Subject: Frame for an eight-motor camera drone

Hello,

We sell drone kits from our catalogue to small film crews and drone builders. We need a frame with four arms and two motors on each, 400 mm between opposite motors, to carry a cinema camera. We expect to sell 300 a year, with the electronics but without motors, propellers, cameras or battery. That kit may weigh 1,130 g.

The camera weighs up to 2 kg, stands about 130 mm tall and takes a 1/4-20 UNC screw to ISO 1222. Crews set it by hand from level to 20° nose up, and it must stay there. The complete aircraft weighs 4.5 kg and pulls 4 g at full throttle. In hover the rotors turn at 11,400 rpm; at most a fifth of that shake may reach the camera, and whatever keeps it out must not drop the camera if it fails.

It lands level at 1 m/s on hard ground. Crews must see by eye whether an arm or leg is damaged, and change an arm on location without opening the electronics. With camera and propellers off, it goes into a case 370 × 370 × 210 mm inside. It flies in dry weather, -10 to 40 °C.

It must take:
- motors 37 mm across, four M3 on a 19 mm circle, three 3 mm leads each, with 203 mm propellers
- a six-cell 22.2 V pack, 45 wide, 50 high and 150 mm long, on 20 mm straps
- two four-motor speed controllers and a flight controller, M3 on 35 mm squares. Each motor draws up to 50 A for 10 s. If one controller fails, the aircraft must still land
- a video unit, 32.5 × 30.5 × 14.5 mm, M1.6 on a 25.5 mm square
- a pilot's camera 20 mm wide, with M2 side screws
- a navigation module, 18 mm square and up to 7 mm high, that can lie level when the aircraft leans 40° forward.

We have mills, lathes, routers, sheet metal and plastic printers, and suppliers for composites, castings, mouldings, rubber, circuit boards and standard parts.

---

**What the flight and the landing ask**

At 4 g the aircraft pulls 4.5 × 9.81 × 4 = 177 N, or 44 N on each arm tip. The camera presses on its mount with 2 × 9.81 × 4 = 78 N; I use 80 N. A landing at 1 m/s brings 0.5 × 4.5 × 1² = 2.25 J, or 0.56 J a foot. If a foot gives 4 mm, its peak force is 2 × 0.56 / 0.004 = 280 N. That travel is an estimate still to be tested.

**Camera on top, battery below**

A 130 mm camera under the belly would need legs about twice as long as a 50 mm pack does, and any side load at the foot would bend them twice as hard. So the pack hangs below and the camera rides on top. The belly is 66 mm up. The pack is drawn up against two 2 mm pads, 14 mm off the ground, with its straps through 21 × 3 mm slots.

Folding arms would make a smaller parcel, but fixed ones already fit the case, at 329 × 336 mm. Fixed arms have no hinge to work loose.

**Arms that bend where you can see it**

A one-piece cross would be simple, but one bent arm would scrap the whole body. Instead, four separate arms lie between a bottom and a middle plate, each on five M3 screws from below into press nuts. The root is no wider than the 15 mm shank. With those screws out and the leg screws eased, the arm draws out between its leg plates.

The arm is 8 mm thick. At the middle plate's edge the stress is 6 × 44 × 123.5 / (15 × 8²) = 34 MPa, and the free length bends about 0.7 mm. Phenolic laminate has about a tenth of aluminium's stiffness and would bend some 7 mm. Carbon plate would be lighter, but its layers can part unseen. Aluminium 7075-T6 bends visibly, so arms and legs are made of it, and I accept the mass. Solid arms would leave only 2 g of the allowed mass for the two fuses still to come, so three slots, 20 × 4 mm, run through each arm's sides between leg and motor and save 9.5 g an arm. The stress there is 44 × 106 × 4 / 560 + 22 × 10 / 10 = 55 MPa, against a yield of 500.

**Two motors on one seat**

Two motors back to back hide each other's screws. Each is therefore screwed to its own 3 mm plate first, and the two plates are then bolted together through the arm by three fasteners. Their 6.7 mm heads pass the 37 mm motor, the tightest by about 0.3 mm. Pockets 3.3 mm deep in the arm take the motor screws' heads.

The propellers reach in to 200 - 101.5 = 98.5 mm from the centre. The toe of the foot reaches 97.5 mm, but only 7 to 13 mm above the ground. Above the toe the legs stay 4 mm clear.

**Legs that clamp the arm**

A 3 mm leg and a short clamp plate of the same sheet grip each arm from both sides. Tabs on the body plates enter their slots and take the landing force. It acts 20 mm outside the tabs, which are 11 mm apart, so each also takes 280 × 20 / 11 = 510 N sideways. With the upward push that makes up to 580 N on a tab 4.5 mm wide at its root, or 580 / (4.5 × 3) = 43 MPa in shear. The body plates are carbon, laid at 0, 90 and ±45°, and weakest between their layers. There the upward push gives 1.5 × 280 / (4.5 × 3) = 31 MPa, and I count on about 50. The two standoffs between leg and clamp are 14.9 mm long against a 15 mm arm, so the screws spring the plates onto it. The foot is moulded TPU; 1,200 alike a year carry a mould.

**Keeping rotor shake off the camera**

Hover is 11,400 / 60 = 190 Hz. A rigid deck would pass all of it on. Tall rubber balls would filter it but let the camera sway. I use six flat silicone dampers in a 5 mm gap, grooved so that only their rims bear. I estimate a resonance near 50 Hz, which passes 1 / ((190/50)² - 1) = 7%.

An aluminium sleeve runs through each damper, with a 15 mm cap at each end. The caps can't pass the 10 mm holes in the plates, so the deck stays on if the silicone tears.

**Holding the tilt**

The camera screw sits 48 mm ahead of the tilt pivot, so the cradle must hold 80 × 48 = 3,840 N mm. Friction at the two M4 pivots alone would need about 3.8 kN of preload each. Lock bolts 80 mm ahead of the pivot see only 24 N each, and need 24 / 0.15 = 160 N. Tightened to 1 N m, an M4 gives about 1,250 N. The slots run from 0 to 25° and their ends are the stops. Two more screw holes, 34 and 20 mm ahead, let the camera move back for balance.

**400 A without a hot spot**

Eight motors at 50 A draw 400 A. A six-layer power board gives each pole about 14 mm² of copper, which warms by about 45 K in 10 s. Each speed controller has its own pair of 10 AWG leads, which warm by about 80 K and are rated for 200 °C. The plug's collar is trapped between board and middle plate, so pushing and pulling don't load the solder.

One controller drives the four upper motors and the other the four lower. If one fails other than with a short, a complete four-rotor aircraft remains with about 2 g of thrust. A split between front and rear would leave two arms dead.

The speed and flight controllers float on silicone grommets in a 20 mm bay, with openings for cooling air. Upper motor leads run along the middle plate. Lower ones run under the bottom plate and rise through ducts in the side fillers.

**Materials and processes at 300 a year**

The plates are routed, with inside corners of 1.1 mm or more, or drilled free. The bottom plate, middle plate and cradle are carbon plate, 141 g where 6061-T6 would weigh 238; the press nuts are knurled, as laminates don't clinch. Top plate, tail plate, deck and motor plates are phenolic laminate, at half aluminium's density. The M3 screws are titanium, 68 g where steel would weigh 120, except the pad screws, which are stainless steel like the M4 bolts. Carbon and titanium both cost more. Side panels, fillers, video holder, tail shell, tail bracket and navigation tray are powder-printed PA12: no moulds, and ducts and hooks need no supports. Fasteners, controllers and 20 mm standoffs are bought; the power board is made to our layout.

**Building and opening it**

Arms go onto the bottom plate, then the middle plate with its boards, then the legs. The lid is built whole: top and tail plates, standoffs, nose cage, deck and cradle. Fourteen screws from below hold it, and the same fourteen open the bay.

**Check against the brief**

- Mass, 1,130 g: missed by about 2 g with the fuses, by estimate. With aluminium plates, steel screws and solid arms the kit would weigh 1,277 g, 13% over. Carbon saves 97 g, titanium 52 g and the slots in the arms 38 g, which leaves 1,277 - 97 - 52 - 38 = 1,090 g. The other 40 g are room for the two fuses, for which I allow 15 g each. That leaves 10 g, but arms and legs are counted at 2.7 g/cm³, and 7075's 2.81 adds about 12 g. Before release, a kit must be weighed with fuses and diodes, and the excess must come out of the top plate and deck.
- Case, 370 × 370 × 210 mm: met, 329 × 336 × 187 mm at full tilt.
- Camera screw: met, with 4.5 mm of thread above the pad.
- Tilt, 0 to 20°: met, 0 to 25°, set with a 2.5 mm key. Holding at 4 g: met by calculation. Strength at 4 g: met in the arms, 55 MPa against 500; cradle and deck have still to be worked out.
- Shake: to be tested; 7% estimated. Camera kept if a damper tears: met.
- Landing: to be tested. I estimate 300 to 390 MPa at the legs' window corners, against a yield of 500, and 31 MPa between the layers of a tab, against about 50.
- Visible damage: to be tested; arms and legs are ductile metal.
- Arm change: met; the taped wire covers are peeled off, and the motors come off with their plates and stay on their leads, so the bay stays shut.
- Motors, propellers and pack: met, with four M3 on 19 mm, 400 mm between opposite motors, the propellers about 3 mm clear of the top plate's front corners in plan, and 14 mm under the 50 mm pack.
- Current: to be tested.
- Landing on one controller: missed if the other fails with a short, which without fuses pulls down the battery rail of all eight motors. After any other failure: to be tested in flight.
- Boards, video unit and pilot's camera: met, with M3 on 35 mm, M1.6 on 25.5 mm, and 21 mm between the cheeks for the 20 mm camera and its bushes.
- Navigation module: met, with 45° of tilt for the 40° asked, and room for 7.2 mm of height.
- Weather: the open bay suits dry weather only; heat and cold are to be tested.
- Volume, 300 a year: met without special tooling beyond the small moulds and dies.

Weak spots: the leg standoffs must hold ±0.05 mm or the grip on the arm changes, a tab of the carbon plates can split where only its end shows, in the leg's slot, and the battery rail has no fuse, since a blown one would stop the motors in flight. A short could start a fire, so before release each speed controller's positive lead must get a fuse that carries 200 A for 10 s, and its battery wire to the flight controller a diode, or the sound controller would feed the short through that wire. The other four motors then run on if a fuse blows; room for the fuses in the bay has still to be found. The model doesn't have the fuses and diodes yet.

design.py (build123d, millimetres) builds the pieces and their assembly, and ends with product, the parts list, where each made piece names the folder of its shop programs. Its other words: bodies: what moves as one, the first standing still; joins: how the copies of a body hold; joints: a tree, each at 0 in the pose drawn; holds_by: the pair that keeps a setting, or hand, or load; stops: copies that meet at the end of a range; cables: drawn only; order: each copy with the way it comes from, and how far; show: about six seconds of the product at work; part_of: the larger machine; carries: the load of its use; yearly: how many are made in a year; spec: the ratings, loads, sizes and flows of such a product; drives: what moves each axis; tools: tool points with their payload. Part 1 of 2:

FILE: design.py
"""X8 cinelifter frame, 400 mm wheelbase. The nose points to -y; +x is the aircraft's left."""

import math

from build123d import *


# ---- Levels
WHEELBASE = 400
PLATE = 3
ARM_T = 8
POST_L, POST_D = 20, 6
Z_BOTTOM = 66
Z_ARM = Z_BOTTOM + PLATE
Z_MIDDLE = Z_ARM + ARM_T
Z_BAY = Z_MIDDLE + PLATE
Z_TOP = Z_BAY + POST_L
Z_TAIL = Z_TOP + PLATE
DAMPER_H = 5
Z_DECK = Z_TAIL + DAMPER_H

# ---- Holes
M3, M4 = 3, 4
M3_CLEAR, M4_CLEAR = 3.2, 4.3
M3_SINK = 2.24 * M3  # ISO 10642 head
M3_CORE, M4_CORE = 2.5, 3.3
TAP_DEPTH, CORE_DEPTH = 6, 7.5  # of a blind M3 hole
PRESS_HOLE, PRESS_NUT_H = 4.2, 1.5  # M3 press nut
TAPPING_L, TAPPING_SHORT, TAPPING_CLEAR = 9.5, 6.5, 2.4  # 2.2 mm pan head tapping screws
TAPPING_SUNK_L, TAPPING_SINK = 10, 4.4  # countersunk ones
TAPPING_PILOT, PILOT_DEPTH = 1.7, 8
SLEEVE_BORE = 6.3  # a printed sleeve over a 6 mm standoff
CUTTER_R = 1.1  # smallest inside corner of a routed plate
RELIEF_D = 2.5  # drilled into the corner beside a tab

# ---- Arms; u runs out along an arm, w across it toward the side on which its tip is set off
ARM_W = 15
ARM_ANGLES = (-45, 45, 135, 225)
MOTOR_U = WHEELBASE / 2
MOTOR_PCD = 19  # four M3 of a 3110 motor
MOTOR_CLIP_D = 6.5
HEAD_POCKET_W, HEAD_POCKET_R, HEAD_POCKET_H = 19.5, 3, 3.3  # takes the motor screws' heads and lightens the tip
EAR_U, EAR_W, EAR_R = 177, 8, 4.8
PAD_SCREWS = [(EAR_U, -EAR_W), (EAR_U, EAR_W), (221.5, 5.5)]  # their heads lift past a motor 37 across
PAD_SLEEVE_D, PAD_SLEEVE_HOLE, PAD_SLEEVE_L, PAD_THREAD = 4, 4.1, 10, 7.5  # a sleeve nut that ends 1 short of the far plate, so that the arm is clamped
PAD_EDGE = [(185, -7.5, 4), (190.5, -11.5, 4), (209.5, -11.5, 4), (216.5, -3.5, 4), (229.5, -3.5, 2), (234, 1.5, 2),
            (223.5, 14, 3), (212.5, 14, 3), (209, 11.5, 4), (190.5, 11.5, 4), (185, 7.5, 4)]
ROOT_TIP, ROOT_GAP = 4, 0.2  # the four roots butt at the centre; no wider than the shank, each draws out between its leg plates
ARM_SCREW_U = (11, 24, 37, 50, 63)  # a key reaches all five from below with the leg on
ARM_WINDOWS = [(17.5, 6, 8), (30.5, 6, 8), (43.5, 6, 8), (181.5, 12, 7)]  # u, length and width; under the plates, for lightness
ARM_SLOT, ARM_SLOT_U = (20, 4, 1.5), (104, 129, 154)  # length, height and corner; through the sides, so that the leads lie on whole faces
COVER_U, COVER_L, COVER_WALL = 95, 64, 0.6
COVER_BRIM, COVER_BASE, COVER_CROWN, COVER_H = 14.5, 11.5, 8.5, 4.8  # an open channel over three 16 AWG leads, 3 across
DUCT_X, DUCT_SIZE, DUCT_R, DUCT_WALL, DUCT_PLAY, DUCT_LIP = 28.5, (7, 14), 2, 1.2, 0.25, 0.5  # takes the six leads of two lower motors into the bay

# ---- Boards in the bay
STACK_PITCH, STACK_Y = 35, 27  # 35 x 35 M3 pattern of the speed and flight controllers
BOARD_T = 1.6
ESC_W, FC_W = 42, 41
ESC_TAB = (22, 6)  # carries the battery pads
GROMMET_D, GROMMET_HOLE, GROMMET_FOOT, GROMMET_HEAD, GROMMET_SQUEEZE = 6.5, 4, 3, 1.6, 0.3
GROMMET_H = GROMMET_FOOT + BOARD_T + GROMMET_HEAD
Z_STACK = Z_BAY + PRESS_NUT_H
Z_ESC = Z_STACK + GROMMET_FOOT
Z_FC = Z_ESC + GROMMET_H
LOW_SPACER = 3
Z_POWER = Z_BAY + LOW_SPACER
POWER_W, POWER_L, POWER_T, POWER_Y, POWER_R = 36, 49, 2, 79.5, 2
POWER_HOLES = [(s * 14.3, y) for s in (1, -1) for y in (-20.5, 20.5)]
LEAD_X, LEAD_Y, LEAD_D, LEAD_HOLE = (3.2, 8.2), -12, 5, 3.5  # solder holes of the 10 AWG leads, 3.5 or more from any nut
PLUG_Y, PLUG_PITCH, PLUG_PIN, PLUG_SIZE = 7.5, 17, 6, (32, 16, 28)  # QS10 class, with two 10 mm contacts
PLUG_COLLAR = (35, 18)  # lies between board and middle plate, which take the push and pull off the solder
PLUG_HOLE = PLUG_PIN + 0.3
CAPACITOR_Y, CAPACITOR_D, CAPACITOR_H, CAPACITOR_PITCH = (-2.5, 18.3), 10, 16, 5
PORT_X, PORT_Y, PORT_SIZE, USB_SIZE = 33.5, 12, (13, 12), (7.3, 9, 3.2)  # USB-C socket on its board, behind the left panel
PORT_HOLES, FC_PORT_Y, SHELF_T = [(-3.5, -3.4), (-3.5, 3.4)], 9.5, 5.5  # motor leads pass under the shelf
RECEIVER_W = 11  # on the shelf of the right panel
VIDEO_SIZE, VIDEO_PITCH, VIDEO_Y, Z_VIDEO = (32.5, 30.5, 14.5), 25.5, -69.5, 94.5  # 25.5 x 25.5 M1.6 pattern; it hangs from this height, ribs down in the open air, and a USB-C plug passes under the damper's cap
VIDEO_LEAD = 2.6  # the six-way lead enters this far from the unit's screwed face

# ---- Body; a point stands for itself and its twin at -x
FRONT_POST, FRONT_POST_AF = (44.3, -92.5), 6.5
END_POST = (24.5, 47)
SIDE_POST = (38, 23)
TAIL_POST = (13.5, 109.5)
TAIL_SCREW = (7, 20)
TAIL_HOLE = (19.5, 102)
NOSE_HOLES = [(12, -80), (-12, -80), (0, -67), (0, -87)]
BODY_HALF, WAIST_HALF = 42, 20
STUB_U, TAB_U = 80, (69.5, 76.5)
STRAP_SLOT, STRAP_X, STRAP_Y = (21, 3), 10, (-71, 39)  # 20 mm battery straps
BATTERY_PAD, BATTERY_PAD_T = [(13, -16, 2), (13, -11, 1), (7.5, -11, 1), (7.5, 11, 1), (13, 11, 1), (13, 16, 2)], 2  # one at each strap
HATCH_W, HATCH_L, HATCH_Y = 25, 14, 43.5
HOLDER_X, HOLDER_Y, HOLDER_POST, HOLDER_WALL, Z_HOLDER_SKIRT = 17, (-85.5, -55.5), 4.8, 1.6, 83.5
HOLDER_WINDOW = (24, 10.7)  # on the right and open below, for the video unit's card, link button and USB-C plug (grip 12.35 x 6.5)
TAB_SCREWS, Z_TAB, TAB_T = [(29, -59), (37, -44)], 94, 2.4
PANEL_WALL = 1.6
SHELL_HALF, SHELL_Y, Z_SHELL_STEP = 20.2, (53, 114.3), 89

# ---- Legs, in u and z
LEG_POSTS = [(82, 84.5), (70.5, 59.5)]  # the motor leads pass between each of them and the plate beside it
FOOT_SCREWS = [(88, 41), (90, 19)]
FOOT_SLEEVE_D, FOOT_SLEEVE_HEAD, FOOT_SQUEEZE = 5, (8, 1.2), 0.3  # sleeve nuts through the foot, drawn tight against the leg
FOOT_SLEEVE_L, FOOT_THREAD = ARM_W - FOOT_SQUEEZE, 11
FOOT_DRAFT = 1
LEG_RELIEF_D, SLOT_PLAY = 2, (0.3, 0.5)
LEG_POST_L = ARM_W - 0.1  # short, so that the screws spring both leg plates onto the arm
LEG_HEAD = [(81.5, 72, 4), (87, 78.5, 5), (87, 87, 6), (80, 93.5, 6), (63, 85.5, 2), (63, 64, 6)]
LEG_SHANK = [(65.5, 57.5, 4), (69, 53.5, 2), (69, 50, 2), (78, 41, 5), (86, 14, 3), (94.5, 14, 3), (92.5, 44, 4), (81.5, 56, 3)]
LEG_WINDOWS = [[(74.5, 46.5), (79, 43.5), (77.5, 52)], [(82.5, 41), (86, 45), (83, 50), (80, 45.5)],
               [(83, 32), (88, 37), (81.3, 39.5)], [(88.5, 23.5), (91.5, 29), (88.5, 33.5), (85.3, 29.5)]]
FOOT_SHAPE = [(91.3, 0, 0), (95.3, 0, 0), (95.3, 4.5, 0), (97.5, 7, 2), (97.5, 13, 3), (94.3, 15.5, 1), (92.4, 43, 2), (89, 46, 2),
              (81, 44, 2), (78.3, 40, 2), (86, 14, 3), (89.5, 7.5, 2)]
FOOT_WINDOW = [(85.5, 24), (91.3, 24), (90.3, 36), (81.3, 38.5)]
CLAW_H, CLAW_TIP, CLAW_GAP = 4.5, 0.8, 7

# ---- Nose; the cheek is drawn about the FPV camera's axis
FPV_Y, FPV_Z, FPV_W = -115.5, 90, 20  # a 20 mm FPV camera with M2 side screws
CHEEK_X, CHEEK_T, RIB_H, RIB_R, BEVEL = 10.5, 4, 3, 2, 1.2
CHEEK_SCREW_X, CHEEK_TOP_Y, CHEEK_LOW_Y = 13.8, -92, -103
CHEEK_FRONT = [(-4.5, 13), (-11, 2), (-11, -12)]
CROSS_BAR, CROSS_BAR_D = (-3.5, -13), 5
BUSH_BORE, BUSH_SEAT, BUSH_SEAT_H, BUSH_HOLES = 10, 13.7, 1.5, 5
CHIN_R, BUMPER_T, BUMPER_EAR_T, BUMPER_LIP, BUMPER_PLAY = 4, 4, 5, 1.2, 0.2

# ---- Tail; bracket and tray are drawn about the tray's axis
GPS_Y, GPS_Z, GPS_LOCK_R, GPS_LOCK_AT, GPS_RANGE = 122, 92, 9.5, -12, 45
TRAY_HALF, BRACKET_T, BRACKET_GAP = 12, 2.7, 0.3
TRAY_FRONT, TRAY_REAR, TRAY_SOLE, TRAY_FLOOR, TRAY_RIM = -4.6, 16.5, -4.5, 2.5, 10
MODULE_W, MODULE_H, MODULE_PLAY = 18, 7.2, 0.4  # an 18 x 18 navigation module, 5 to 7.2 high
TRAY_WALL, TRAY_LIP, LIP_W = 1.2, 0.8, 12  # the front wall and its lip
FINGER_W, FINGER_SLIT, FINGER_ROOT = 8.6, 0.6, -2.5
FINGER_T, FINGER_ROOT_T = 1.6, 2.4  # it tapers, and opens with about 20 N
FINGER_PRESS, FINGER_HOOK = 0.3, 1.2  # how far the sprung finger's swell and hook reach into the module's outline
WEB_T, WEB_SCREW = 2.5, (5, 5.5)
TRUNNION_D, TRUNNION_L = 3.5, BRACKET_T + BRACKET_GAP  # the spacers on which the tray turns

# ---- Dampers and deck
DAMPERS = [(35.5, -74), (71, -22), (55.5, 32)]
DAMPER_D, DAMPER_NECK, DECK_LOBE, TOP_LOBE = 22, 10, 13.3, 12.7
SLEEVE_D, DAMPER_RIM, DAMPER_WEB, DAMPER_DRAFT = 6, 3, 1.5, 0.2
NECK_GRIP = 0.3  # a damper's neck is this much larger than its hole
SOFT_WASHER_D, SOFT_WASHER_T, SOFT_WASHER_SET = 16, 2, 1.35  # thickness free and as squeezed
SLEEVE_L = DAMPER_H + 2 * (PLATE + SOFT_WASHER_SET)
CAP_D, CAP_TOP, CAP_H, CAP_RIM = 15, 8, 4.5, 0.8
ACCESS_D = 7
FLOAT = (-1.2, 0.5)  # working travel, which squeezes the rims by a quarter at most

# ---- Tilt mount; side plate and cradle are drawn about the pivot
TILT, TILT_MAX = 15, 25  # as set, and at the top of the slots; at their foot the cradle is level
SIDE_X = 53
BLOCK_W, BLOCK_FOOT, BLOCK_BOSS = 9, 4, 4.5
CLAMP_H, CLAMP_PITCH = 7, 20
PIVOT_H, PIVOT_PITCH, PIVOT_BORE = 9.5, 13, 4.1
BLOCK_END = 3.5
WASHER_T = 0.8
PIVOT_Y, Z_PIVOT = 10, Z_DECK + PLATE + PIVOT_H
STAY_Y, LOCK_U = -50, -80
LOCK_R = math.hypot(LOCK_U, PIVOT_H - CLAMP_H)
LOCK_LEAD = math.degrees(math.asin((PIVOT_H - CLAMP_H) / LOCK_R))
BLOCK_X = SIDE_X - BLOCK_W / 2
HINGE_X = BLOCK_X - BLOCK_W - WASHER_T
CAMERA_U, SPARE_U = -48, (-34, -20)
CAMERA_PAD_T, CAMERA_PAD_SLOT = 1.5, 13  # the kit's anti-slip pad
CAMERA_THREAD, CAMERA_ENTRY, CAMERA_HOLE = 6.35, 4.5, 6.5  # 1/4-20 UNC, 4.5 proud of the pad as in ISO 1222
CAMERA_STUD = CAMERA_PAD_T + CAMERA_ENTRY
KEEPER_GROOVE, KEEPER_D, KEEPER_T, KEEPER_PLAY = 5, 11, 0.7, 0.05  # the DIN 6799 E-clip that keeps the screw
KEEPER_SEAT = PLATE + 0.2  # above the screw's head, with end play
SCREW_HEAD_D, SCREW_HEAD_H, RING_R, RING_WIRE, RING_DROP = 11, 4, 6.6, 1.8, 2.5

ON_Z0 = (Align.CENTER, Align.CENTER, Align.MIN)
UNDER_Z0 = (Align.CENTER, Align.CENTER, Align.MAX)
FLIP = Rot(180, 0, 0)


# ---- Outlines
def lobe(centre, r):
    """A node of an outline that runs round a centre."""
    return (*centre, -r)


def outline(nodes):
    """A face inside nodes that run anticlockwise: corners (x, y, fillet radius) and lobes, joined by tangents."""
    centres, radii = [Vector(n[0], n[1]) for n in nodes], [max(-n[2], 0) for n in nodes]
    ways = []
    for k, centre in enumerate(centres):
        span = centres[(k + 1) % len(nodes)] - centre
        lean = math.asin((radii[k] - radii[(k + 1) % len(nodes)]) / span.length)
        ways.append(span.normalized().rotate(Axis.Z, math.degrees(lean)))
    turns = []
    for k, (centre, node) in enumerate(zip(centres, nodes)):
        a, b, r = ways[k - 1], ways[k], node[2]
        turn = math.degrees(math.atan2(a.cross(b).Z, a.dot(b)))
        if r < 0:
            turns.append([centre - a.rotate(Axis.Z, t - 90) * r for t in (0, turn % 360 / 2, turn % 360)])
        else:
            half = math.radians(abs(turn)) / 2
            reach, sag = r * math.tan(half), r / math.cos(half) - r
            turns.append([centre - a * reach, centre + (b - a).normalized() * sag, centre + b * reach])
    edges = []
    for before, (start, middle, end) in zip(turns[-1:] + turns, turns):
        edges.append(Edge.make_line(before[2], start))
        if (end - start).length > 1e-6:
            edges.append(Edge.make_three_point_arc(start, middle, end))
    return Face(Wire(edges))


def window(corners, r=CUTTER_R):
    return outline([(*c, r) for c in corners])


def both_sides(half):
    """The nodes of the +x half, from nose to tail, and their twins."""
    return half + [(-n[0], *n[1:]) for n in reversed(half)]


def hexagon(across_flats):
    return Face(Wire.make_polygon([Vector(across_flats / math.sqrt(3), 0).rotate(Axis.Z, 60 * k) for k in range(6)]))


def pair(*points):
    return [(s * p[0], *p[1:]) for p in points for s in (1, -1)]


def four(point):
    return pair((point[0], -point[1]), point)


def twins(corners):
    return [corners, [(-x, y) for x, y in reversed(corners)]]


def on_arm(angle, u, v, *rest):
    at = Vector(u, v).rotate(Axis.Z, angle)
    return (at.X, at.Y, *rest)


def stub(angle, long=True):
    """The part of a body plate that runs out along an arm, with a tab to each side for the leg plates. A short one ends at its tabs."""
    v, tip = ARM_W / 2, ARM_W / 2 + PLATE
    side = [(TAB_U[0], v, CUTTER_R), (TAB_U[0], tip, 0.5), (TAB_U[1], tip, 0.5)] + [(TAB_U[1], v, CUTTER_R), (STUB_U, v, 1.5)] * long
    return [on_arm(angle, u, -v, r) for u, v, r in side] + [on_arm(angle, *n) for n in reversed(side)]


def tab_reliefs(*places):
    return [on_arm(a, u, s * ARM_W / 2) for a in ARM_ANGLES for u in places for s in (1, -1)]


def rounded(width, length, r):
    return window(both_sides([(width / 2, -length / 2), (width / 2, length / 2)]), r)


def duct_section(wall=0):
    return rounded(DUCT_SIZE[0] + 2 * wall, DUCT_SIZE[1] + 2 * wall, DUCT_R + wall)


def arm_edge(x, v):
    """The y at which a line v beside the rear arm's axis reaches x."""
    return x + v * math.sqrt(2)


FRONT_STUDS, REAR_STUDS = ([(x, y + s * STACK_Y) for x, y in four((STACK_PITCH / 2, STACK_PITCH / 2))] for s in (-1, 1))
ARM_HOLES = [(u, 0) for u in ARM_SCREW_U]
ARM_SCREWS = [on_arm(a, *at) for a in ARM_ANGLES for at in ARM_HOLES]
MOTOR_SCREWS = [on_arm(a, MOTOR_PCD / 2, 0) for a in ARM_ANGLES]
HOLDER_SCREWS = pair(*((HOLDER_X, y) for y in HOLDER_Y))
POWER_SCREWS = [(x, POWER_Y + y) for x, y in POWER_HOLES]
VIDEO_SCREWS = four((VIDEO_PITCH / 2, VIDEO_PITCH / 2))
CHEEK_TOP, CHEEK_LOW = (CHEEK_SCREW_X, CHEEK_TOP_Y), (CHEEK_SCREW_X, CHEEK_LOW_Y)
DECK_SCREWS = pair(*((BLOCK_X, PIVOT_Y + y + s * pitch / 2) for y, pitch in ((STAY_Y, CLAMP_PITCH), (0, PIVOT_PITCH)) for s in (1, -1)))
CRADLE_SCREWS = pair(*((x, u + s * pitch / 2) for x, u, pitch in ((BLOCK_X, LOCK_U, CLAMP_PITCH), (HINGE_X, 0, PIVOT_PITCH)) for s in (1, -1)))
GPS_LOCK = on_arm(GPS_LOCK_AT, GPS_LOCK_R, 0)


# ---- Arms
def arm_sketch():
    root = [(ROOT_TIP, ROOT_TIP - ROOT_GAP, 1), (ARM_W / 2 + ROOT_GAP, ARM_W / 2, 2), (EAR_U - EAR_R - 0.5, ARM_W / 2, 2.2), lobe((EAR_U, EAR_W), EAR_R)]
    with BuildSketch() as sketch:
        add(outline([(u, -w, r) for u, w, r in root] + PAD_EDGE + root[::-1]))
        for u, length, width in ARM_WINDOWS:
            add(Pos(u, 0) * rounded(length, width, 2.3), mode=Mode.SUBTRACT)
    return sketch.sketch


def head_pocket_sketch():
    return Pos(MOTOR_U, 0) * rounded(HEAD_POCKET_W, HEAD_POCKET_W, HEAD_POCKET_R)


def make_arm():
    with BuildPart() as arm:
        extrude(arm_sketch(), ARM_T / 2, both=True)
        with Locations(*ARM_HOLES):
            Hole(M3_CLEAR / 2)
        with Locations(*PAD_SCREWS):
            Hole(PAD_SLEEVE_HOLE / 2)
        with Locations((MOTOR_U, 0)):
            Hole(MOTOR_CLIP_D / 2)
        for s in (1, -1):
            extrude(Pos(0, 0, s * ARM_T / 2) * head_pocket_sketch(), -s * HEAD_POCKET_H, mode=Mode.SUBTRACT)
        for u in ARM_SLOT_U:
            extrude(Plane.XZ * (Pos(u, 0) * rounded(*ARM_SLOT)), ARM_W, both=True, mode=Mode.SUBTRACT)
    return arm.part


def motor_plate_sketch(hand):
    face = outline([(EAR_U - EAR_R + 1.5, 0, 12), lobe((EAR_U, -EAR_W), EAR_R), *PAD_EDGE, lobe((EAR_U, EAR_W), EAR_R)])
    return face if hand > 0 else face.mirror(Plane.XZ)


def motor_plate(hand, bore):
    """A motor is screwed to its plate first; the two plates are then bolted together through the arm."""
    with BuildPart() as plate:
        extrude(motor_plate_sketch(hand), PLATE, dir=(0, 0, 1))
        with Locations((MOTOR_U, 0)):
            Hole(MOTOR_CLIP_D / 2)
            with Locations(*MOTOR_SCREWS):
                Hole(M3_CLEAR / 2)
        with Locations(*[(u, hand * w, PLATE) for u, w in PAD_SCREWS]):
            CounterSinkHole(bore / 2, M3_SINK / 2, counter_sink_angle=90)
    return plate.part


def make_motor_plate_a():
    return motor_plate(1, M3_CLEAR)


def make_motor_plate_b():
    return motor_plate(-1, PAD_SLEEVE_HOLE)


def cover_section():
    """The corners of the wire cover's section: a channel with a brim to each side for the tape."""
    slope = (COVER_BASE - COVER_CROWN) / 2 / COVER_H
    flank = lambda z, wall=0: (COVER_BASE / 2 - slope * z - wall * math.hypot(1, slope), z)
    return both_sides([flank(COVER_H - COVER_WALL, COVER_WALL), flank(0, COVER_WALL), (COVER_BRIM / 2, 0), (COVER_BRIM / 2, COVER_WALL), flank(COVER_WALL), flank(COVER_H)])


def make_wire_cover():
    with BuildPart() as cover:
        with BuildSketch(Plane.YZ):
            Polygon(*cover_section(), align=None)
        extrude(amount=COVER_L)
    return cover.part


# ---- Body plates
def bottom_plate_sketch():
    inner, outer = arm_edge(WAIST_HALF, ARM_W / 2), arm_edge(BODY_HALF - 0.5, -ARM_W / 2)
    flank = [(BODY_HALF - 0.5, outer, 3), (BODY_HALF - 0.5, 20, 3), (36.5, 16, 3)]
    with BuildSketch() as sketch:
        add(outline(both_sides([lobe(CHEEK_LOW, CHIN_R), (CHEEK_SCREW_X + CHIN_R, -96, 4), lobe(FRONT_POST, 4), (28, -87, 5), (WAIST_HALF, -77, 8), (WAIST_HALF, -inner, 8),
                                *stub(-45), *[(x, -y, r) for x, y, r in flank], *flank[::-1], *stub(45), (WAIST_HALF, inner, 8), (WAIST_HALF, 56, 5)])))
        with Locations(*pair(*((STRAP_X, y) for y in STRAP_Y))):
            SlotOverall(*STRAP_SLOT, rotation=90, mode=Mode.SUBTRACT)
        with Locations(*pair((DUCT_X, 0))):
            add(duct_section(DUCT_WALL + DUCT_PLAY), mode=Mode.SUBTRACT)
        add(window([(0, -17), (-12, -31), (-12, -49), (12, -49), (12, -31)], 3), mode=Mode.SUBTRACT)  # cooling air
    return sketch.sketch


def make_bottom_plate():
    with BuildPart() as plate:
        extrude(bottom_plate_sketch(), PLATE)
        with Locations(*tab_reliefs(*TAB_U)):
            Hole(RELIEF_D / 2)
        with Locations(*pair(FRONT_POST, CHEEK_LOW), *four(SIDE_POST)):
            Hole(M3_CLEAR / 2)
        with Locations(*[Pos(at) * FLIP for at in HOLDER_SCREWS]):  # every head over the battery lies flush
            CounterSinkHole(TAPPING_CLEAR / 2, TAPPING_SINK / 2, counter_sink_angle=90)
        with Locations(*[Pos(at) * FLIP for at in ARM_SCREWS]):
            CounterSinkHole(M3_CLEAR / 2, M3_SINK / 2, counter_sink_angle=90)
    return plate.part


def make_battery_pad():
    with BuildPart() as pad:
        extrude(outline(both_sides(BATTERY_PAD)), BATTERY_PAD_T)
    return pad.part


def middle_plate_sketch():
    """Its stubs are short, so that the upper motors' leads pass under the leg standoffs."""
    outer, (x, y) = arm_edge(BODY_HALF, -ARM_W / 2), END_POST
    with BuildSketch() as sketch:
        add(outline(both_sides([lobe((x, -y), 4.5), on_arm(-45, 58, -ARM_W / 2, 3), *stub(-45, long=False), (BODY_HALF, -outer, 3), (BODY_HALF, outer, 3),
                                *stub(45, long=False), on_arm(45, 58, ARM_W / 2, 3), (SHELL_HALF, 57, 6), (SHELL_HALF, 104, 6), lobe(TAIL_POST, 4.8)])))
        with Locations((0, POWER_Y + PLUG_Y)):
            RectangleRounded(PLUG_SIZE[0] + 0.5, PLUG_SIZE[1] + 0.5, 3, mode=Mode.SUBTRACT)
        with Locations(*pair((DUCT_X, 0))):
            add(duct_section(DUCT_WALL + DUCT_PLAY), mode=Mode.SUBTRACT)
        with Locations(Rot(0, 0, 0), Rot(0, 0, 180)):  # cooling air
            add(window([(0, 17), (11, 29), (11, 44), (-11, 44), (-11, 29)], 3), mode=Mode.SUBTRACT)
        with Locations((0, POWER_Y + LEAD_Y - 4)):
            RectangleRounded(18, 20, 4, mode=Mode.SUBTRACT)
    return sketch.sketch


def make_middle_plate():
    with BuildPart() as plate:
        extrude(middle_plate_sketch(), PLATE)
        with Locations(*tab_reliefs(TAB_U[0])):
            Hole(RELIEF_D / 2)
        with Locations(*four(END_POST), *four(SIDE_POST), *pair(TAIL_POST), *POWER_SCREWS):
            Hole(M3_CLEAR / 2)
        with Locations(*ARM_SCREWS):
            Hole(PRESS_HOLE / 2)
        with Locations(*[Pos(at) * FLIP for at in FRONT_STUDS + REAR_STUDS]):  # the boards' own studs lie flush above the arms
            CounterSinkHole(PRESS_HOLE / 2, M3_SINK / 2, counter_sink_angle=90)
    return plate.part


def top_plate_sketch():
    front, middle, rear = (lobe(at, TOP_LOBE) for at in DAMPERS)
    return outline(both_sides([(5, -90, 3), lobe(CHEEK_TOP, 4.6), (18.4, -64, 2), (22.8, -64, 2), front, (40.5, -87, 2), lobe(FRONT_POST, 4.2),
                               (48.5, -71, 10), (45, -56, 10), (45, -28, 5), middle, (46, -4, 6), (46, 18, 6), rear, (30, 52, 8),
                               (HATCH_W / 2 + 1, 52, 2), (HATCH_W / 2 + 1, HATCH_Y - HATCH_L / 2 - 1, 3)]))


def make_top_plate():
    with BuildPart() as plate:
        extrude(top_plate_sketch(), PLATE)
        with Locations(*pair(*DAMPERS)):
            Hole(DAMPER_NECK / 2)
        with Locations(*pair(FRONT_POST, CHEEK_TOP), *four(END_POST), *four(SIDE_POST), *NOSE_HOLES):
            Hole(M3_CLEAR / 2)
        with Locations(*pair(*TAB_SCREWS)):
            Hole(TAPPING_CLEAR / 2)
        with Locations(*pair(TAIL_SCREW)):
            Hole(PRESS_HOLE / 2)
    return plate.part


def tail_plate_sketch():
    half, side = HATCH_W / 2, HATCH_L / 2
    with BuildSketch() as sketch:
        add(outline(both_sides([(12, 14, 3), lobe(END_POST, 4.5), (20.5, 60, 8), (20.5, 87, 6), (23, 92, 6), (23, 103, 5), lobe(TAIL_POST, 4.5), (6, 109.5, 3)])))
        add(window(both_sides([(half - 4, HATCH_Y - side), (half, HATCH_Y - 1), (half - 4, HATCH_Y + side)]), 2.5), mode=Mode.SUBTRACT)
    return sketch.sketch


def make_tail_plate():
    with BuildPart() as plate:
        extrude(tail_plate_sketch(), PLATE)
        with Locations(*pair(END_POST, TAIL_POST, TAIL_HOLE)):
            Hole(M3_CLEAR / 2)
        with Locations(*pair((*TAIL_SCREW, PLATE))):
            CounterSinkHole(M3_CLEAR / 2, M3_SINK / 2, counter_sink_angle=90)
    return plate.part


# ---- Legs
SLOT_SIZE = (TAB_U[1] - TAB_U[0] + SLOT_PLAY[0], PLATE + SLOT_PLAY[1])
LEG_SLOTS = [(sum(TAB_U) / 2, z + PLATE / 2) for z in (Z_BOTTOM, Z_MIDDLE)]


def leg_sketch(long=True):
    with BuildSketch() as sketch:
        add(outline(LEG_HEAD + (LEG_SHANK if long else [(67, 55, 4), (75, 55, 4), (81.5, 62, 4)])))
        with Locations(*LEG_SLOTS):
            RectangleRounded(*SLOT_SIZE, 0.9, mode=Mode.SUBTRACT)
        for corners in LEG_WINDOWS if long else []:
            add(window(corners), mode=Mode.SUBTRACT)
    return sketch.sketch


def leg_plate(long):
    with BuildPart() as plate:
        extrude(leg_sketch(long), PLATE)
        with Locations(*LEG_SLOTS), GridLocations(*SLOT_SIZE, 2, 2):
            Hole(LEG_RELIEF_D / 2)
        with Locations(*LEG_POSTS, *(FOOT_SCREWS if long else [])):
            Hole(M3_CLEAR / 2)
    return plate.part


def make_leg():
    return leg_plate(True)


def make_leg_clamp():
    return leg_plate(False)


def claw_gap_section():
    return both_sides([(ARM_W / 2 - CLAW_TIP, 0), (CLAW_GAP / 2, CLAW_H)])


def make_foot():
    """TPU of 95 Shore A: it gives about 4 mm in a landing at 1 m/s."""
    with BuildPart() as foot:
        extrude(outline(FOOT_SHAPE), ARM_W / 2, taper=FOOT_DRAFT)
        extrude(window(FOOT_WINDOW, 1.5), ARM_W / 2, taper=-FOOT_DRAFT, mode=Mode.SUBTRACT)
        mirror(about=Plane.XY)
        with BuildSketch(Plane.ZY):
            Polygon(*claw_gap_section(), align=None)
        extrude(amount=-MOTOR_U, mode=Mode.SUBTRACT)
        with Locations(*FOOT_SCREWS):
            Hole(FOOT_SLEEVE_D / 2)
    return foot.part


# ---- Standoffs
def standoff(length, d=POST_D):
    with BuildPart() as post:
        Cylinder(d / 2, length, align=ON_Z0)
        chamfer(post.edges().filter_by(GeomType.CIRCLE), 0.2)
        Hole(M3 / 2)
    return post.part


def blind_m3():
    """The room of a blind tapped hole, from z = 0 upward."""
    with BuildPart() as room:
        Cylinder(M3 / 2, TAP_DEPTH, align=ON_Z0)
        Cylinder(M3_CORE / 2, CORE_DEPTH, align=ON_Z0)
    return room.part


def tapped_post(section, length):
    room = blind_m3()
    with BuildPart() as post:
        extrude(section, length)
        with Locations(Location(), Pos(0, 0, length) * FLIP):
            add(room, mode=Mode.SUBTRACT)
    return post.part


def make_tail_standoff():
    return tapped_post(Face(Wire.make_circle(POST_D / 2)), Z_TAIL - Z_BAY)


def make_cross_bar():
    return tapped_post(Face(Wire.make_circle(CROSS_BAR_D / 2)), 2 * CHEEK_X)


def make_damper_sleeve():
    return standoff(SLEEVE_L, SLEEVE_D)


def make_leg_standoff():
    return standoff(LEG_POST_L)


def make_front_standoff():
    return tapped_post(hexagon(FRONT_POST_AF), Z_TOP - Z_ARM)


# ---- Nose
CHEEK_FOOT, CHEEK_HEAD = Z_ARM - FPV_Z, Z_TOP - FPV_Z
CHEEK_BACK = [(17.5, CHEEK_FOOT), (17.5, -13.5), (15.8, -11), (15.8, -2), (27, 0.5), (27, CHEEK_HEAD)]


def cheek_sketch(hand):
    with BuildSketch() as sketch:
        add(outline([(1.5, CHEEK_FOOT, 2), *[(*c, 2.2) for c in CHEEK_BACK], (18, CHEEK_HEAD, 2.1), (16.2, CHEEK_FRONT[0][1], 1),
                     *[(*c, 1.5) for c in CHEEK_FRONT], (-7, -14.5, 2.2)]))
        Circle(BUSH_BORE / 2, mode=Mode.SUBTRACT)
        add(window([(2.3, -15.5), (6.3, -15.5), (3.5, -8), (-3, -8)]), mode=Mode.SUBTRACT)
        add(window([(6.3, -10), (10.5, -12), (10.5, 0), (8.2, 0)]), mode=Mode.SUBTRACT)
        with Locations((7, 6.5)):
            SlotCenterToCenter(3, 2.3, rotation=-45, mode=Mode.SUBTRACT)
    return sketch.sketch if hand > 0 else sketch.sketch.mirror(Plane.YZ)


def cheek_rib_sketch(hand):
    """The round post, between the two bosses that take the upright screws."""
    front = [(12.5, CHEEK_HEAD), (9.7, 6.5), (9.7, 3), (11, 0.5), (11, -12), (8, -15)]
    face = outline([(*c, 2.2) for c in [(8, CHEEK_FOOT), *CHEEK_BACK, *front]])
    return face if hand > 0 else face.mirror(Plane.YZ)


def cheek_bevels(hand):
    """The bevelled front edges, each with the metal on its left."""
    edges = [(Vector(hand * a[0], a[1]), Vector(hand * b[0], b[1])) for a, b in zip(CHEEK_FRONT, CHEEK_FRONT[1:])]
    return edges if hand > 0 else [edge[::-1] for edge in edges]


def cheek_threads(hand):
    """Mouth and direction of the two upright M3 holes."""
    return [(Vector(hand * (y - FPV_Y), end, CHEEK_SCREW_X - CHEEK_X), Vector(0, way, 0)) for y, end, way in ((CHEEK_TOP_Y, CHEEK_HEAD, -1), (CHEEK_LOW_Y, CHEEK_FOOT, 1))]


def cheek(hand):
    room = blind_m3()
    with BuildPart() as part:
        extrude(cheek_rib_sketch(hand), CHEEK_T + RIB_H, dir=(0, 0, 1))
        fillet(part.edges().group_by(Axis.Z)[-1], RIB_R)
        extrude(cheek_sketch(hand), CHEEK_T, dir=(0, 0, 1))
        for a, b in cheek_bevels(hand):
            way = (b - a).normalized()
            with BuildSketch(Plane(a - way * 5 + Vector(0, 0, CHEEK_T), x_dir=way.rotate(Axis.Z, 90), z_dir=way)):
                Polygon((-1, -BEVEL - 1), (BEVEL + 1, 1), (-1, 1), align=None)
            extrude(amount=(b - a).length + 10, mode=Mode.SUBTRACT)
        Cylinder(BUSH_SEAT / 2, BUSH_SEAT_H, align=ON_Z0, mode=Mode.SUBTRACT)
        with Locations((hand * CROSS_BAR[0], CROSS_BAR[1])):
            Hole(M3_CLEAR / 2)
        for mouth, way in cheek_threads(hand):
            with Locations(Plane(mouth, z_dir=way)):
                add(room, mode=Mode.SUBTRACT)
    return part.part


def make_left_cheek():
    return cheek(1)


def make_right_cheek():
    return cheek(-1)


def make_camera_bush():
    """Snaps into the cheek, and is 0.4 tight in its bore."""
    inset = CHEEK_X - FPV_W / 2
    flange, neck, out = BUSH_SEAT / 2 - 0.2, BUSH_BORE / 2 + 0.2, inset + CHEEK_T
    with BuildPart() as bush:
        with BuildSketch(Plane.XZ):
            Polygon((0, 0), (flange, 0), (flange, inset + BUSH_SEAT_H), (neck, inset + BUSH_SEAT_H), (neck, out), (neck + 0.4, out),
                    (neck + 0.4, out + 0.3), (neck - 0.3, out + 0.9), (0, out + 0.9), align=None)
        revolve(axis=Axis.Z)
        with GridLocations(1, BUSH_HOLES, 1, 2):
            Hole(1.1)
    return bush.part


def make_chin_bumper():
    """Wraps the bottom plate's nose; its origin lies on that plate's underside, between the two screws."""
    boss, side, seat, top = (CHEEK_SCREW_X, 0), CHEEK_X + BUMPER_EAR_T, CHIN_R + BUMPER_PLAY, PLATE - 0.3
    with BuildPart() as bumper:
        bar = outline(both_sides([(side, -10, 1), (side, -6.5, 1), lobe(boss, seat + BUMPER_LIP), (6, -seat, 2)]))
        extrude(Pos(0, 0, top) * bar, -BUMPER_T - top)
        nose = outline(both_sides([lobe(boss, seat), (CHEEK_SCREW_X + seat, 1.5, 0), (BODY_HALF, 1.5, 0), (BODY_HALF, 10, 0)]))
        extrude(nose, PLATE, mode=Mode.SUBTRACT)
        for x in (CHEEK_X, -side):
            ear = outline([(-24.5, -2.5, 3), (-8, -2.5, 0), (-8, top, 0), (-11.2, top, 0), (-19.7, 9.2, 0), (-24, 10.7, 1.5), (-27, 8.5, 2), (-27, 1, 3)])
            extrude(Plane.YZ.offset(x) * ear, BUMPER_EAR_T)
        with Locations(*pair(boss)):
            Hole(M3_CLEAR / 2 + 0.1)
        with Locations(Plane.YZ), Locations((-21.5, 3)):
            Hole(M3_CLEAR / 2)
    return bumper.part


def make_video_holder():
    """A table, open below and at both ends, under whose roof the video unit hangs; its origin lies on the bottom plate, under the unit's middle."""
    front, rear = (y - VIDEO_Y for y in HOLDER_Y)
    length, width, room = rear - front + HOLDER_POST, 2 * HOLDER_X + HOLDER_POST, VIDEO_SIZE[0] + 0.6
    skirt, roof = Z_HOLDER_SKIRT - Z_ARM, Z_VIDEO - Z_ARM
    with BuildPart() as holder:
        with BuildSketch(Plane.XY.offset(skirt)), Locations((0, (front + rear) / 2)):
            RectangleRounded(width, length, 1.5)
        extrude(amount=Z_TOP - Z_HOLDER_SKIRT - 0.2)
        with BuildSketch():
            with Locations(*pair((HOLDER_X, front - 1.2))):
                RectangleRounded(HOLDER_POST, HOLDER_POST + 2.4, 1.5)
            with Locations(*pair((HOLDER_X, rear))):
                RectangleRounded(HOLDER_POST, HOLDER_POST, 1.5)
        extrude(amount=skirt)
        with Locations((0, 0, roof)):
            Box(room, 2 * length, VIDEO_SIZE[2] + 0.5, align=UNDER_Z0, mode=Mode.SUBTRACT)
        with Locations((0, 0, roof + HOLDER_WALL)):
            Box(room, 2 * length, Z_TOP - Z_VIDEO, align=ON_Z0, mode=Mode.SUBTRACT)
        extrude(rounded(18, 18, 4), Z_TOP - Z_ARM, mode=Mode.SUBTRACT)
        with BuildSketch(Plane.YZ), Locations(((front + rear) / 2, skirt)):
            RectangleRounded(HOLDER_WINDOW[0], 2 * HOLDER_WINDOW[1], 2)
        extrude(amount=-width, mode=Mode.SUBTRACT)
        with Locations(*pair((HOLDER_X, front), (HOLDER_X, rear))):
            Cylinder(TAPPING_PILOT / 2, PILOT_DEPTH, align=ON_Z0, mode=Mode.SUBTRACT)
        with Locations(*VIDEO_SCREWS):
            Hole(1)
    return holder.part


# ---- Flanks
def make_side_panel():
    """Slides over two standoffs; its origin lies between their feet."""
    y, face, shelf = SIDE_POST[1], BODY_HALF - SIDE_POST[0], Z_FC - Z_BAY
    with BuildPart() as panel:
        with BuildSketch():
            with Locations((face - PANEL_WALL / 2, 0)):
                Rectangle(PANEL_WALL, 2 * y)
            with Locations((-0.3, -y), (-0.3, y)):
                RectangleRounded(2 * face + 0.6, 2 * face + 0.6, 3)
            with Locations((0, -y), (0, y)):
                Circle(SLEEVE_BORE / 2, mode=Mode.SUBTRACT)
        extrude(amount=POST_L - 0.2)
        with BuildSketch(Plane.YZ.offset(face)):
            for corners in twins([(8, 12), (11, 8.5), (19, 8.5), (19, POST_L), (8, POST_L)]):
                Polygon(*corners, align=None)
        extrude(amount=-0.5, mode=Mode.SUBTRACT)
        with BuildSketch(Plane.YZ.offset(face)):
            Polygon(*both_sides([(5.5, 0), (3, 4)]), align=None)
            with Locations(*pair((PORT_Y, shelf + BOARD_T + USB_SIZE[2] / 2))):  # for a USB-C plug's grip and for cooling air
                RectangleRounded(12.6, 6.8, 2.5)
        extrude(amount=-PANEL_WALL, mode=Mode.SUBTRACT)
        with Locations((PORT_X - SIDE_POST[0], PORT_Y, shelf)):  # shelf of the USB port or the receiver
            Box(PORT_SIZE[0] + 1, PORT_SIZE[1] + 2, SHELF_T, align=UNDER_Z0)
            with Locations(*PORT_HOLES):
                Hole(TAPPING_PILOT / 2)
    return panel.part


def make_side_filler():
    """Fills the gap between two arms, and lines the motor leads' way through both plates; its origin lies between its screws."""
    x, y = SIDE_POST
    face, corner = BODY_HALF - x, arm_edge(BODY_HALF, -ARM_W / 2 - 0.2)
    with BuildPart() as filler:
        half = [(-5, -corner + face + 5, 1), (face, -corner, 0.6)]
        extrude(outline(half + [(a, -b, r) for a, b, r in reversed(half)]), ARM_T)
        duct = Pos(DUCT_X - x, 0, -PLATE - DUCT_LIP)
        with Locations((DUCT_X - x, 0)):
            Box(x - DUCT_X, DUCT_SIZE[1] + 2 * DUCT_WALL, ARM_T, align=(Align.MIN, Align.CENTER, Align.MIN))
        extrude(duct * duct_section(DUCT_WALL), Z_BAY - Z_BOTTOM + 2 * DUCT_LIP)
        extrude(duct * duct_section(), Z_BAY - Z_BOTTOM + 2 * DUCT_LIP, mode=Mode.SUBTRACT)
        ends = filler.faces().sort_by(Axis.Z)
        fillet([edge for end in (ends[0], ends[-1]) for edge in end.inner_wires()[0].edges()], 0.8)
        with Locations((0, -y), (0, y)):
            Hole(M3_CLEAR / 2)
    return filler.part


def antenna_tab(hand):
    """Hangs under the top plate; its origin lies on the centre line, at the height of its underside."""
    with BuildPart() as tab:
        extrude(outline([lobe(TAB_SCREWS[0], 3), (38, -63.5, 3), (44, -60.5, 3), lobe((51, -59), 5), (49, -47, 5), (37, -34, 2), (32.5, -38, 2), (32, -53, 4)]), TAB_T)
        with Locations(*[(x, y, Z_TOP - Z_TAB) for x, y in TAB_SCREWS]):
            Cylinder(2.6, TAPPING_L - PLATE + 0.5, align=UNDER_Z0)
            Hole(TAPPING_PILOT / 2)
        with Locations((51, -59)):
            Hole(1.6)
        if hand < 0:
            mirror(about=Plane.YZ, mode=Mode.REPLACE)
    return tab.part


def make_left_antenna_tab():
    return antenna_tab(1)


def make_right_antenna_tab():
    return antenna_tab(-1)


# ---- Tail
def make_tail_shell():
    """Slides over the tail standoffs; its origin lies on the middle plate, under the aircraft's centre."""
    front, rear = SHELL_Y
    height, inner, block = Z_TAIL - Z_BAY - 0.2, SHELL_HALF - PANEL_WALL, TAIL_POST[1] - 4.7
    with BuildPart() as shell:
        extrude(outline(both_sides([(inner, block, 0), (inner, front, 0), (SHELL_HALF, front, 0), (SHELL_HALF, 106, 6), (17, rear, 3)])), height)
        with Locations(*pair(TAIL_POST)):
            Hole(SLEEVE_BORE / 2)
        with Locations((0, block, 0)):
            Box(2 * BODY_HALF, POST_L, Z_SHELL_STEP - Z_BAY, align=(Align.CENTER, Align.MIN, Align.MIN), mode=Mode.SUBTRACT)
        with BuildSketch(Plane.YZ), Locations((95, 14)):
            RectangleRounded(9, 11, 2)
        extrude(amount=SHELL_HALF, both=True, mode=Mode.SUBTRACT)
        with Locations(Plane.XZ.offset(-rear)), Locations(*pair((WEB_SCREW[0], GPS_Z + WEB_SCREW[1] - Z_BAY))):
            Cylinder(TAPPING_PILOT / 2, PILOT_DEPTH, align=ON_Z0, mode=Mode.SUBTRACT)
    return shell.part


def make_tail_bracket():
    """Two cheeks for the navigation tray, and the antenna mast on the right."""
    web, inner = SHELL_Y[1] - GPS_Y, TRAY_HALF + BRACKET_GAP
    outer = inner + BRACKET_T
    with BuildPart() as bracket:
        side = outline([(web, -3, 0), (-3.5, -7.5, 3), (5.5, -12.5, 4), (11, -9.5, 6), (14.3, -2.5, 5), (7, 8, 8), (0.5, 12, 4), (web, 11, 1)])
        for x in (inner, -outer):
            extrude(Plane.YZ.offset(x) * side, BRACKET_T)
        with BuildSketch(Plane.XZ.offset(-web)):
            with Locations((0, 4)):
                Rectangle(2 * outer, 14)
        extrude(amount=-WEB_T)
        mast = outline([(-outer, 1, 0), (-outer, 9, 0), (-19.7, 9, 1), (-18.8, 27, 3), (-35.5, 27, 0.8), (-35.5, 24.8, 0.8), (-25.5, 23.8, 1), (-26.5, 4, 2), (-23, 1, 2)])
        extrude(Plane.XZ.offset(-web) * mast, -6)
        with BuildSketch(Plane.XY.offset(10)), Locations((-27.25, web + 3)):  # rounds the mast and its tip
            Rectangle(18, 8)
            RectangleRounded(16.5, 6, 2.8, mode=Mode.SUBTRACT)
        extrude(amount=20, mode=Mode.SUBTRACT)
        with Locations((-30, web + 3, 26)):
            Cylinder(1.5, 6, mode=Mode.SUBTRACT)
        with BuildSketch(Plane.YZ):
            Circle(TRUNNION_D / 2 + 0.12)
            SlotArc(Edge.make_circle(GPS_LOCK_R, start_angle=GPS_LOCK_AT - GPS_RANGE, end_angle=GPS_LOCK_AT), TAPPING_CLEAR)
        extrude(amount=outer, both=True, mode=Mode.SUBTRACT)
        with Locations(*[Pos(x, web + WEB_T, z) * Rot(-90, 0, 0) for x, z in pair(WEB_SCREW)]):
            CounterSinkHole(TAPPING_CLEAR / 2, TAPPING_SINK / 2, WEB_T, counter_sink_angle=90)
    return bracket.part

def make_navigation_tray():
    """A sprung finger at the rear presses the module against the front wall, under a lip on each; its lead leaves through the floor."""
    wall, pocket, catch = TRAY_FRONT + TRAY_WALL, MODULE_W + MODULE_PLAY, TRAY_FLOOR + MODULE_H + 0.1
    back, finger, way = wall + MODULE_W, TRAY_REAR - FINGER_T, FINGER_W + 2 * FINGER_SLIT
    side = [(TRAY_FRONT, TRAY_SOLE, 4.4), (TRAY_REAR, TRAY_SOLE, 2), (TRAY_REAR, TRAY_RIM, 1), (TRAY_REAR - 3, TRAY_RIM, 2), (TRAY_FRONT, TRAY_FLOOR + 1.5, 1)]
    rearward = (Align.CENTER, Align.MIN, Align.MIN)
    with BuildPart() as tray:
        extrude(Plane.YZ * outline(side), TRAY_HALF, both=True)
        with Locations((0, wall, TRAY_FLOOR)):
            Box(pocket, pocket, TRAY_RIM, align=rearward, mode=Mode.SUBTRACT)
        with Locations((0, 2, FINGER_ROOT)):
            Box(way, pocket, pocket, align=rearward, mode=Mode.SUBTRACT)
        with Locations((0, 2, TRAY_SOLE)):
            Box(way, 9, TRAY_RIM, align=rearward, mode=Mode.SUBTRACT)
        with BuildSketch(Plane.YZ):
            Polygon((TRAY_FRONT, TRAY_FLOOR), (wall, TRAY_FLOOR), (wall, catch), (wall + TRAY_LIP, catch), (wall + TRAY_LIP, catch + 0.4),
                    (wall, catch + 1.5), (TRAY_FRONT, catch + 1.5), align=None)
        extrude(amount=LIP_W / 2, both=True)
        with BuildSketch(Plane.YZ):
            Polygon((TRAY_REAR - FINGER_ROOT_T, FINGER_ROOT), (TRAY_REAR, FINGER_ROOT), (TRAY_REAR, catch + 2.6), (finger, catch + 2.6), (back - FINGER_HOOK, catch + 0.4),
                    (back - FINGER_HOOK, catch), (finger, catch), (finger, TRAY_FLOOR + 6), (back - FINGER_PRESS, TRAY_FLOOR + 4.5),
                    (back - FINGER_PRESS, TRAY_FLOOR + 3.7), (finger, TRAY_FLOOR + 2.2), align=None)
        extrude(amount=FINGER_W / 2, both=True)
        with Locations(Plane.YZ), Locations((0, 0), GPS_LOCK):
            Hole(TAPPING_PILOT / 2)
    return tray.part


# ---- Dampers and deck
def make_damper():
    """Silicone of 20 Shore A; its origin is its middle. Only the rim bears: six of them float a 2 kg camera at about 50 Hz."""
    neck, rim = (DAMPER_NECK + NECK_GRIP) / 2, DAMPER_D / 2 - DAMPER_RIM
    with BuildPart() as damper:
        Cylinder(DAMPER_D / 2, DAMPER_H)
        fillet(damper.edges().filter_by(GeomType.CIRCLE), 1)
        with BuildSketch(Plane.XZ):  # a groove in each face
            Polygon((neck + DAMPER_DRAFT, DAMPER_WEB / 2), (rim - DAMPER_DRAFT, DAMPER_WEB / 2), (rim, DAMPER_H / 2), (neck, DAMPER_H / 2), align=None)
            mirror(about=Plane.XZ)
        revolve(axis=Axis.Z, mode=Mode.SUBTRACT)
        Cylinder(neck, DAMPER_H + 2 * PLATE)
        Hole(SLEEVE_D / 2)
    return damper.part


def make_damper_washer():
    with BuildPart() as washer:
        Cylinder(SOFT_WASHER_D / 2, SOFT_WASHER_T, align=ON_Z0)
        Hole(SLEEVE_D / 2)
    return washer.part


def make_damper_cap():
    with BuildPart() as cap:
        with BuildSketch(Plane.XZ):
            Polygon((0, 0), (CAP_D / 2, 0), (CAP_D / 2, CAP_RIM), (CAP_TOP / 2, CAP_H), (0, CAP_H), align=None)
        revolve(axis=Axis.Z)
        with Locations((0, 0, CAP_H)):
            CounterSinkHole(M3_CLEAR / 2, M3_SINK / 2, counter_sink_angle=90)
    return cap.part


def deck_sketch():
    front, middle, rear = (lobe(at, DECK_LOBE) for at in DAMPERS)
    with BuildSketch() as sketch:
        add(outline(both_sides([(10, -45, 3), (22.2, -56, 4), front, (49.5, -60, 6), (56, -54, 3), (56, -37, 4), middle, (57, -2, 5), (57, 16, 2), rear, (10, 5, 5)])))
        add(window([(0, -32), (5.5, -26), (0, -17), (-5.5, -26)], 2), mode=Mode.SUBTRACT)
        for corners in twins([(27.5, -32), (27.5, -11), (35, -6), (35, 5), (31, 5), (15.5, -14)]):
            add(window(corners), mode=Mode.SUBTRACT)
    return sketch.sketch


def make_deck():
    with BuildPart() as deck:
        extrude(deck_sketch(), PLATE)
        with Locations(*pair(*DAMPERS)):
            Hole(DAMPER_NECK / 2)
        with Locations(*pair((END_POST[0], -END_POST[1]))):
            Hole(ACCESS_D / 2)
        with Locations(*DECK_SCREWS):
            Hole(M3_CLEAR / 2)
    return deck.part


# ---- Tilt mount
def side_plate_sketch():
    low = -PIVOT_H + 0.3
    with BuildSketch() as sketch:
        add(outline([(-82, low, 3), (-46, low, 6), (-40, -6.5, 6), lobe((0, 0), 7), (-54.5, 7.3, 3), (-67, 21.5, 8), lobe((-72.5, 37.5), 9.5),
                     (-89.5, 17.5, 80), (-89.5, -2.5, 6)]))
        SlotArc(Edge.make_circle(LOCK_R, start_angle=180 - LOCK_LEAD - TILT_MAX, end_angle=180 - LOCK_LEAD), M4_CLEAR, mode=Mode.SUBTRACT)
    return sketch.sketch


def make_side_plate():
    with BuildPart() as plate:
        extrude(side_plate_sketch(), PLATE)
        with Locations((0, 0), (STAY_Y, CLAMP_H - PIVOT_H)):
            Hole(M4_CLEAR / 2)
    return plate.part


def block_sketch(height, pitch):
    """About the bolt's axis, with the sole below."""
    end, instep = pitch / 2 + BLOCK_END, BLOCK_FOOT - height
    half = [(end, -height, 0.5), (end, instep, 1), (BLOCK_BOSS, instep, 2.1)]
    return outline(half + [lobe((0, 0), BLOCK_BOSS)] + [(-x, y, r) for x, y, r in reversed(half)])


def block(height, pitch, bore):
    with BuildPart() as part:
        extrude(block_sketch(height, pitch), BLOCK_W / 2, both=True)
        Hole(bore / 2)
        with Locations(Plane.XZ), Locations(*pair((pitch / 2, 0))):
            Hole(M3 / 2)
    return part.part


def make_clamp_block():
    return block(CLAMP_H, CLAMP_PITCH, M4)


def make_pivot_block():
    return block(PIVOT_H, PIVOT_PITCH, PIVOT_BORE)


CRADLE_SLOT, CRADLE_SLOT_R = [(12.5, -80), (21.5, -74), (21.5, -34), (12.5, -27)], 1.5
CAMERA_PAD = [(14, -84.5, 3), (28.5, -76, 3), (28.5, -27, 2), (8, -18.5, 1.5), (8, -5.5, 1.5), (27, -7, 2), (27, 5, 2)]
KEEPER_WINDOW = [(CAMERA_PAD_SLOT / 2, u + s * CAMERA_PAD_SLOT / 2, 6) for u, s in ((CAMERA_U, -1), (SPARE_U[-1], 1))]


def cradle_sketch():
    ear = SIDE_X - 0.3
    with BuildSketch() as sketch:
        add(outline(both_sides([(25, -130, 3), (30, -122, 4), (30, -104, 4), (ear, -95.5, 3), (ear, -57, 2), (41, -50, 4), (41, -28, 4), (ear, -20, 3),
                                (ear, 11.5, 2), (33, 11.5, 3), (28, 6, 3)])))
        for corners in (CRADLE_SLOT, [(3.5, -123), (12, -123), (12, -93), (3.5, -86)],
                        [(19, -125), (22.5, -125), (22.5, -102), (19, -102)], [(19, -92), (36, -84), (36, -63), (29, -56), (29, -77), (16, -86)],
                        [(8, -18), (25, -25), (32, -16), (32, -8), (8, -6)]):
            for twin in twins(corners):
                add(window(twin, CRADLE_SLOT_R), mode=Mode.SUBTRACT)
    return sketch.sketch


def make_cradle():
    with BuildPart() as cradle:
        extrude(cradle_sketch(), PLATE)
        with Locations(*[(0, u) for u in (CAMERA_U, *SPARE_U)]):
            Hole(CAMERA_HOLE / 2)
        with Locations(*[(*at, PLATE) for at in CRADLE_SCREWS]):
            CounterSinkHole(M3_CLEAR / 2, M3_SINK / 2, counter_sink_angle=90)
    return cradle.part


def make_camera_pad():
    """Follows the cradle's ribs and bears ahead of and behind all three holes; its slot leaves room for the camera screw's clip."""
    with BuildPart() as pad:
        with BuildSketch():
            add(outline(both_sides(CAMERA_PAD)))
            add(outline(both_sides(KEEPER_WINDOW)), mode=Mode.SUBTRACT)
            for corners in twins(CRADLE_SLOT):
                add(window(corners, CRADLE_SLOT_R), mode=Mode.SUBTRACT)
        extrude(amount=CAMERA_PAD_T)
    return pad.part


def make_power_board():
    with BuildPart() as board:
        with BuildSketch():
            RectangleRounded(POWER_W, POWER_L, POWER_R)
        extrude(amount=POWER_T)
        with Locations(*POWER_HOLES):
            Hole(M3_CLEAR / 2)
        with Locations(*pair((PLUG_PITCH / 2, PLUG_Y))):
            Hole(PLUG_HOLE / 2)
        with Locations(*pair(*((x, LEAD_Y) for x in LEAD_X))):
            Hole(LEAD_HOLE / 2)
        with Locations(*pair(*((CAPACITOR_PITCH / 2, y) for y in CAPACITOR_Y))):
            Hole(0.5)
    return board.part


# ---- Bought pieces
def screw(d, length, head, top, key):
    """A socket screw: the head's profile from the shank outward, the height of its top, and the key's size."""
    with BuildPart() as part:
        with BuildSketch(Plane.XZ):
            Polygon((0, -length), (0.39 * d, -length), (d / 2, 0.11 * d - length), *head, (0, top), align=None)
        revolve(axis=Axis.Z)
        extrude(Pos(0, 0, top) * hexagon(key), -0.4 * d, mode=Mode.SUBTRACT)
    return part.part


def make_cap_screw(d, length):
    r, key = {1.6: (1.5, 1.5), M3: (2.75, 2.5)}[d]
    return screw(d, length, [(d / 2, 0), (r, 0), (r, 0.9 * d), (r - 0.08 * d, d)], d, key)


def make_sunk_screw(length):
    return screw(M3, length, [(M3 / 2, (M3 - M3_SINK) / 2), (M3_SINK / 2, 0)], 0, 2)


def make_button_screw(d, length):
    r, top, key = {M3: (2.85, 1.65, 2), M4: (3.8, 2.2, 2.5)}[d]
    return screw(d, length, [(d / 2, 0), (r, 0), (r, 0.15 * top), (0.9 * r, 0.45 * top), (0.7 * r, 0.78 * top), (0.45 * r, top)], top, key)


def make_tapping_screw(length, sunk=False):
    head, top = ([(1.1, 1.1 - TAPPING_SINK / 2), (TAPPING_SINK / 2, 0)], 0) if sunk else ([(1.1, 0), (2.1, 0), (2.1, 1), (1.4, 1.8)], 1.8)
    with BuildPart() as part:
        with BuildSketch(Plane.XZ):
            Polygon((0, -length), (0.2, -length), (1.1, (2.6 if sunk else 1.8) - length), *head, (0, top), align=None)
        revolve(axis=Axis.Z)
        with Locations((0, 0, top)), PolarLocations(0, 2, angular_range=180):
            Box(2, 0.5, 1, align=UNDER_Z0, mode=Mode.SUBTRACT)
    return part.part


def sleeve_nut(d, length, thread, head, top):
    """An M3 sleeve nut, lying as a screw does: the head's profile from the barrel outward, and the height of its top."""
    with BuildPart() as part:
        with BuildSketch(Plane.XZ):
            Polygon((0, thread - length), (M3 / 2, thread - length), (M3 / 2, -length), (d / 2 - 0.2, -length), (d / 2, 0.2 - length), *head, (0, top), align=None)
        revolve(axis=Axis.Z)
        extrude(Pos(0, 0, top) * hexagon(2), -1.5, mode=Mode.SUBTRACT)
    return part.part


def make_pad_sleeve():
    return sleeve_nut(PAD_SLEEVE_D, PAD_SLEEVE_L, PAD_THREAD, [(PAD_SLEEVE_D / 2, (PAD_SLEEVE_D - M3_SINK) / 2), (M3_SINK / 2, 0)], 0)


def make_foot_insert():
    d, top = FOOT_SLEEVE_HEAD
    return sleeve_nut(FOOT_SLEEVE_D, FOOT_SLEEVE_L, FOOT_THREAD, [(FOOT_SLEEVE_D / 2, 0), (d / 2, 0), (d / 2, top - 0.4), (d / 2 - 0.4, top)], top)


def make_nut(d, across_flats, height, collar=0):
    with BuildPart() as nut:
        extrude(hexagon(across_flats), height)
        if collar:
            Cylinder(0.45 * across_flats, height + collar, align=ON_Z0)
        Hole(d / 2)
    return nut.part


def make_ring(outside, bore, height):
    with BuildPart() as ring:
        Cylinder(outside / 2, height, align=ON_Z0)
        Hole(bore / 2)
    return ring.part


def make_press_nut():
    with BuildPart() as nut:
        Cylinder(3.15, PRESS_NUT_H, align=ON_Z0)
        Cylinder(PRESS_HOLE / 2, 0.9, align=UNDER_Z0)
        Hole(M3 / 2)
    return nut.part


def make_grommet():
    with BuildPart() as grommet:
        Cylinder(GROMMET_D / 2, GROMMET_H, align=ON_Z0)
        with BuildSketch(Plane.XY.offset(GROMMET_FOOT)):
            Circle(GROMMET_D)
            Circle(GROMMET_HOLE / 2, mode=Mode.SUBTRACT)
        extrude(amount=BOARD_T, mode=Mode.SUBTRACT)
        Hole(M3 / 2 + 0.05)
    return grommet.part


def make_e_clip():
    """Opens toward +x."""
    with BuildPart() as clip:
        with BuildSketch():
            Circle(KEEPER_D / 2)
            Circle(KEEPER_GROOVE / 2, mode=Mode.SUBTRACT)
            Rectangle(KEEPER_D, 0.85 * KEEPER_GROOVE, align=(Align.MIN, Align.CENTER), mode=Mode.SUBTRACT)
        extrude(amount=KEEPER_T)
    return clip.part
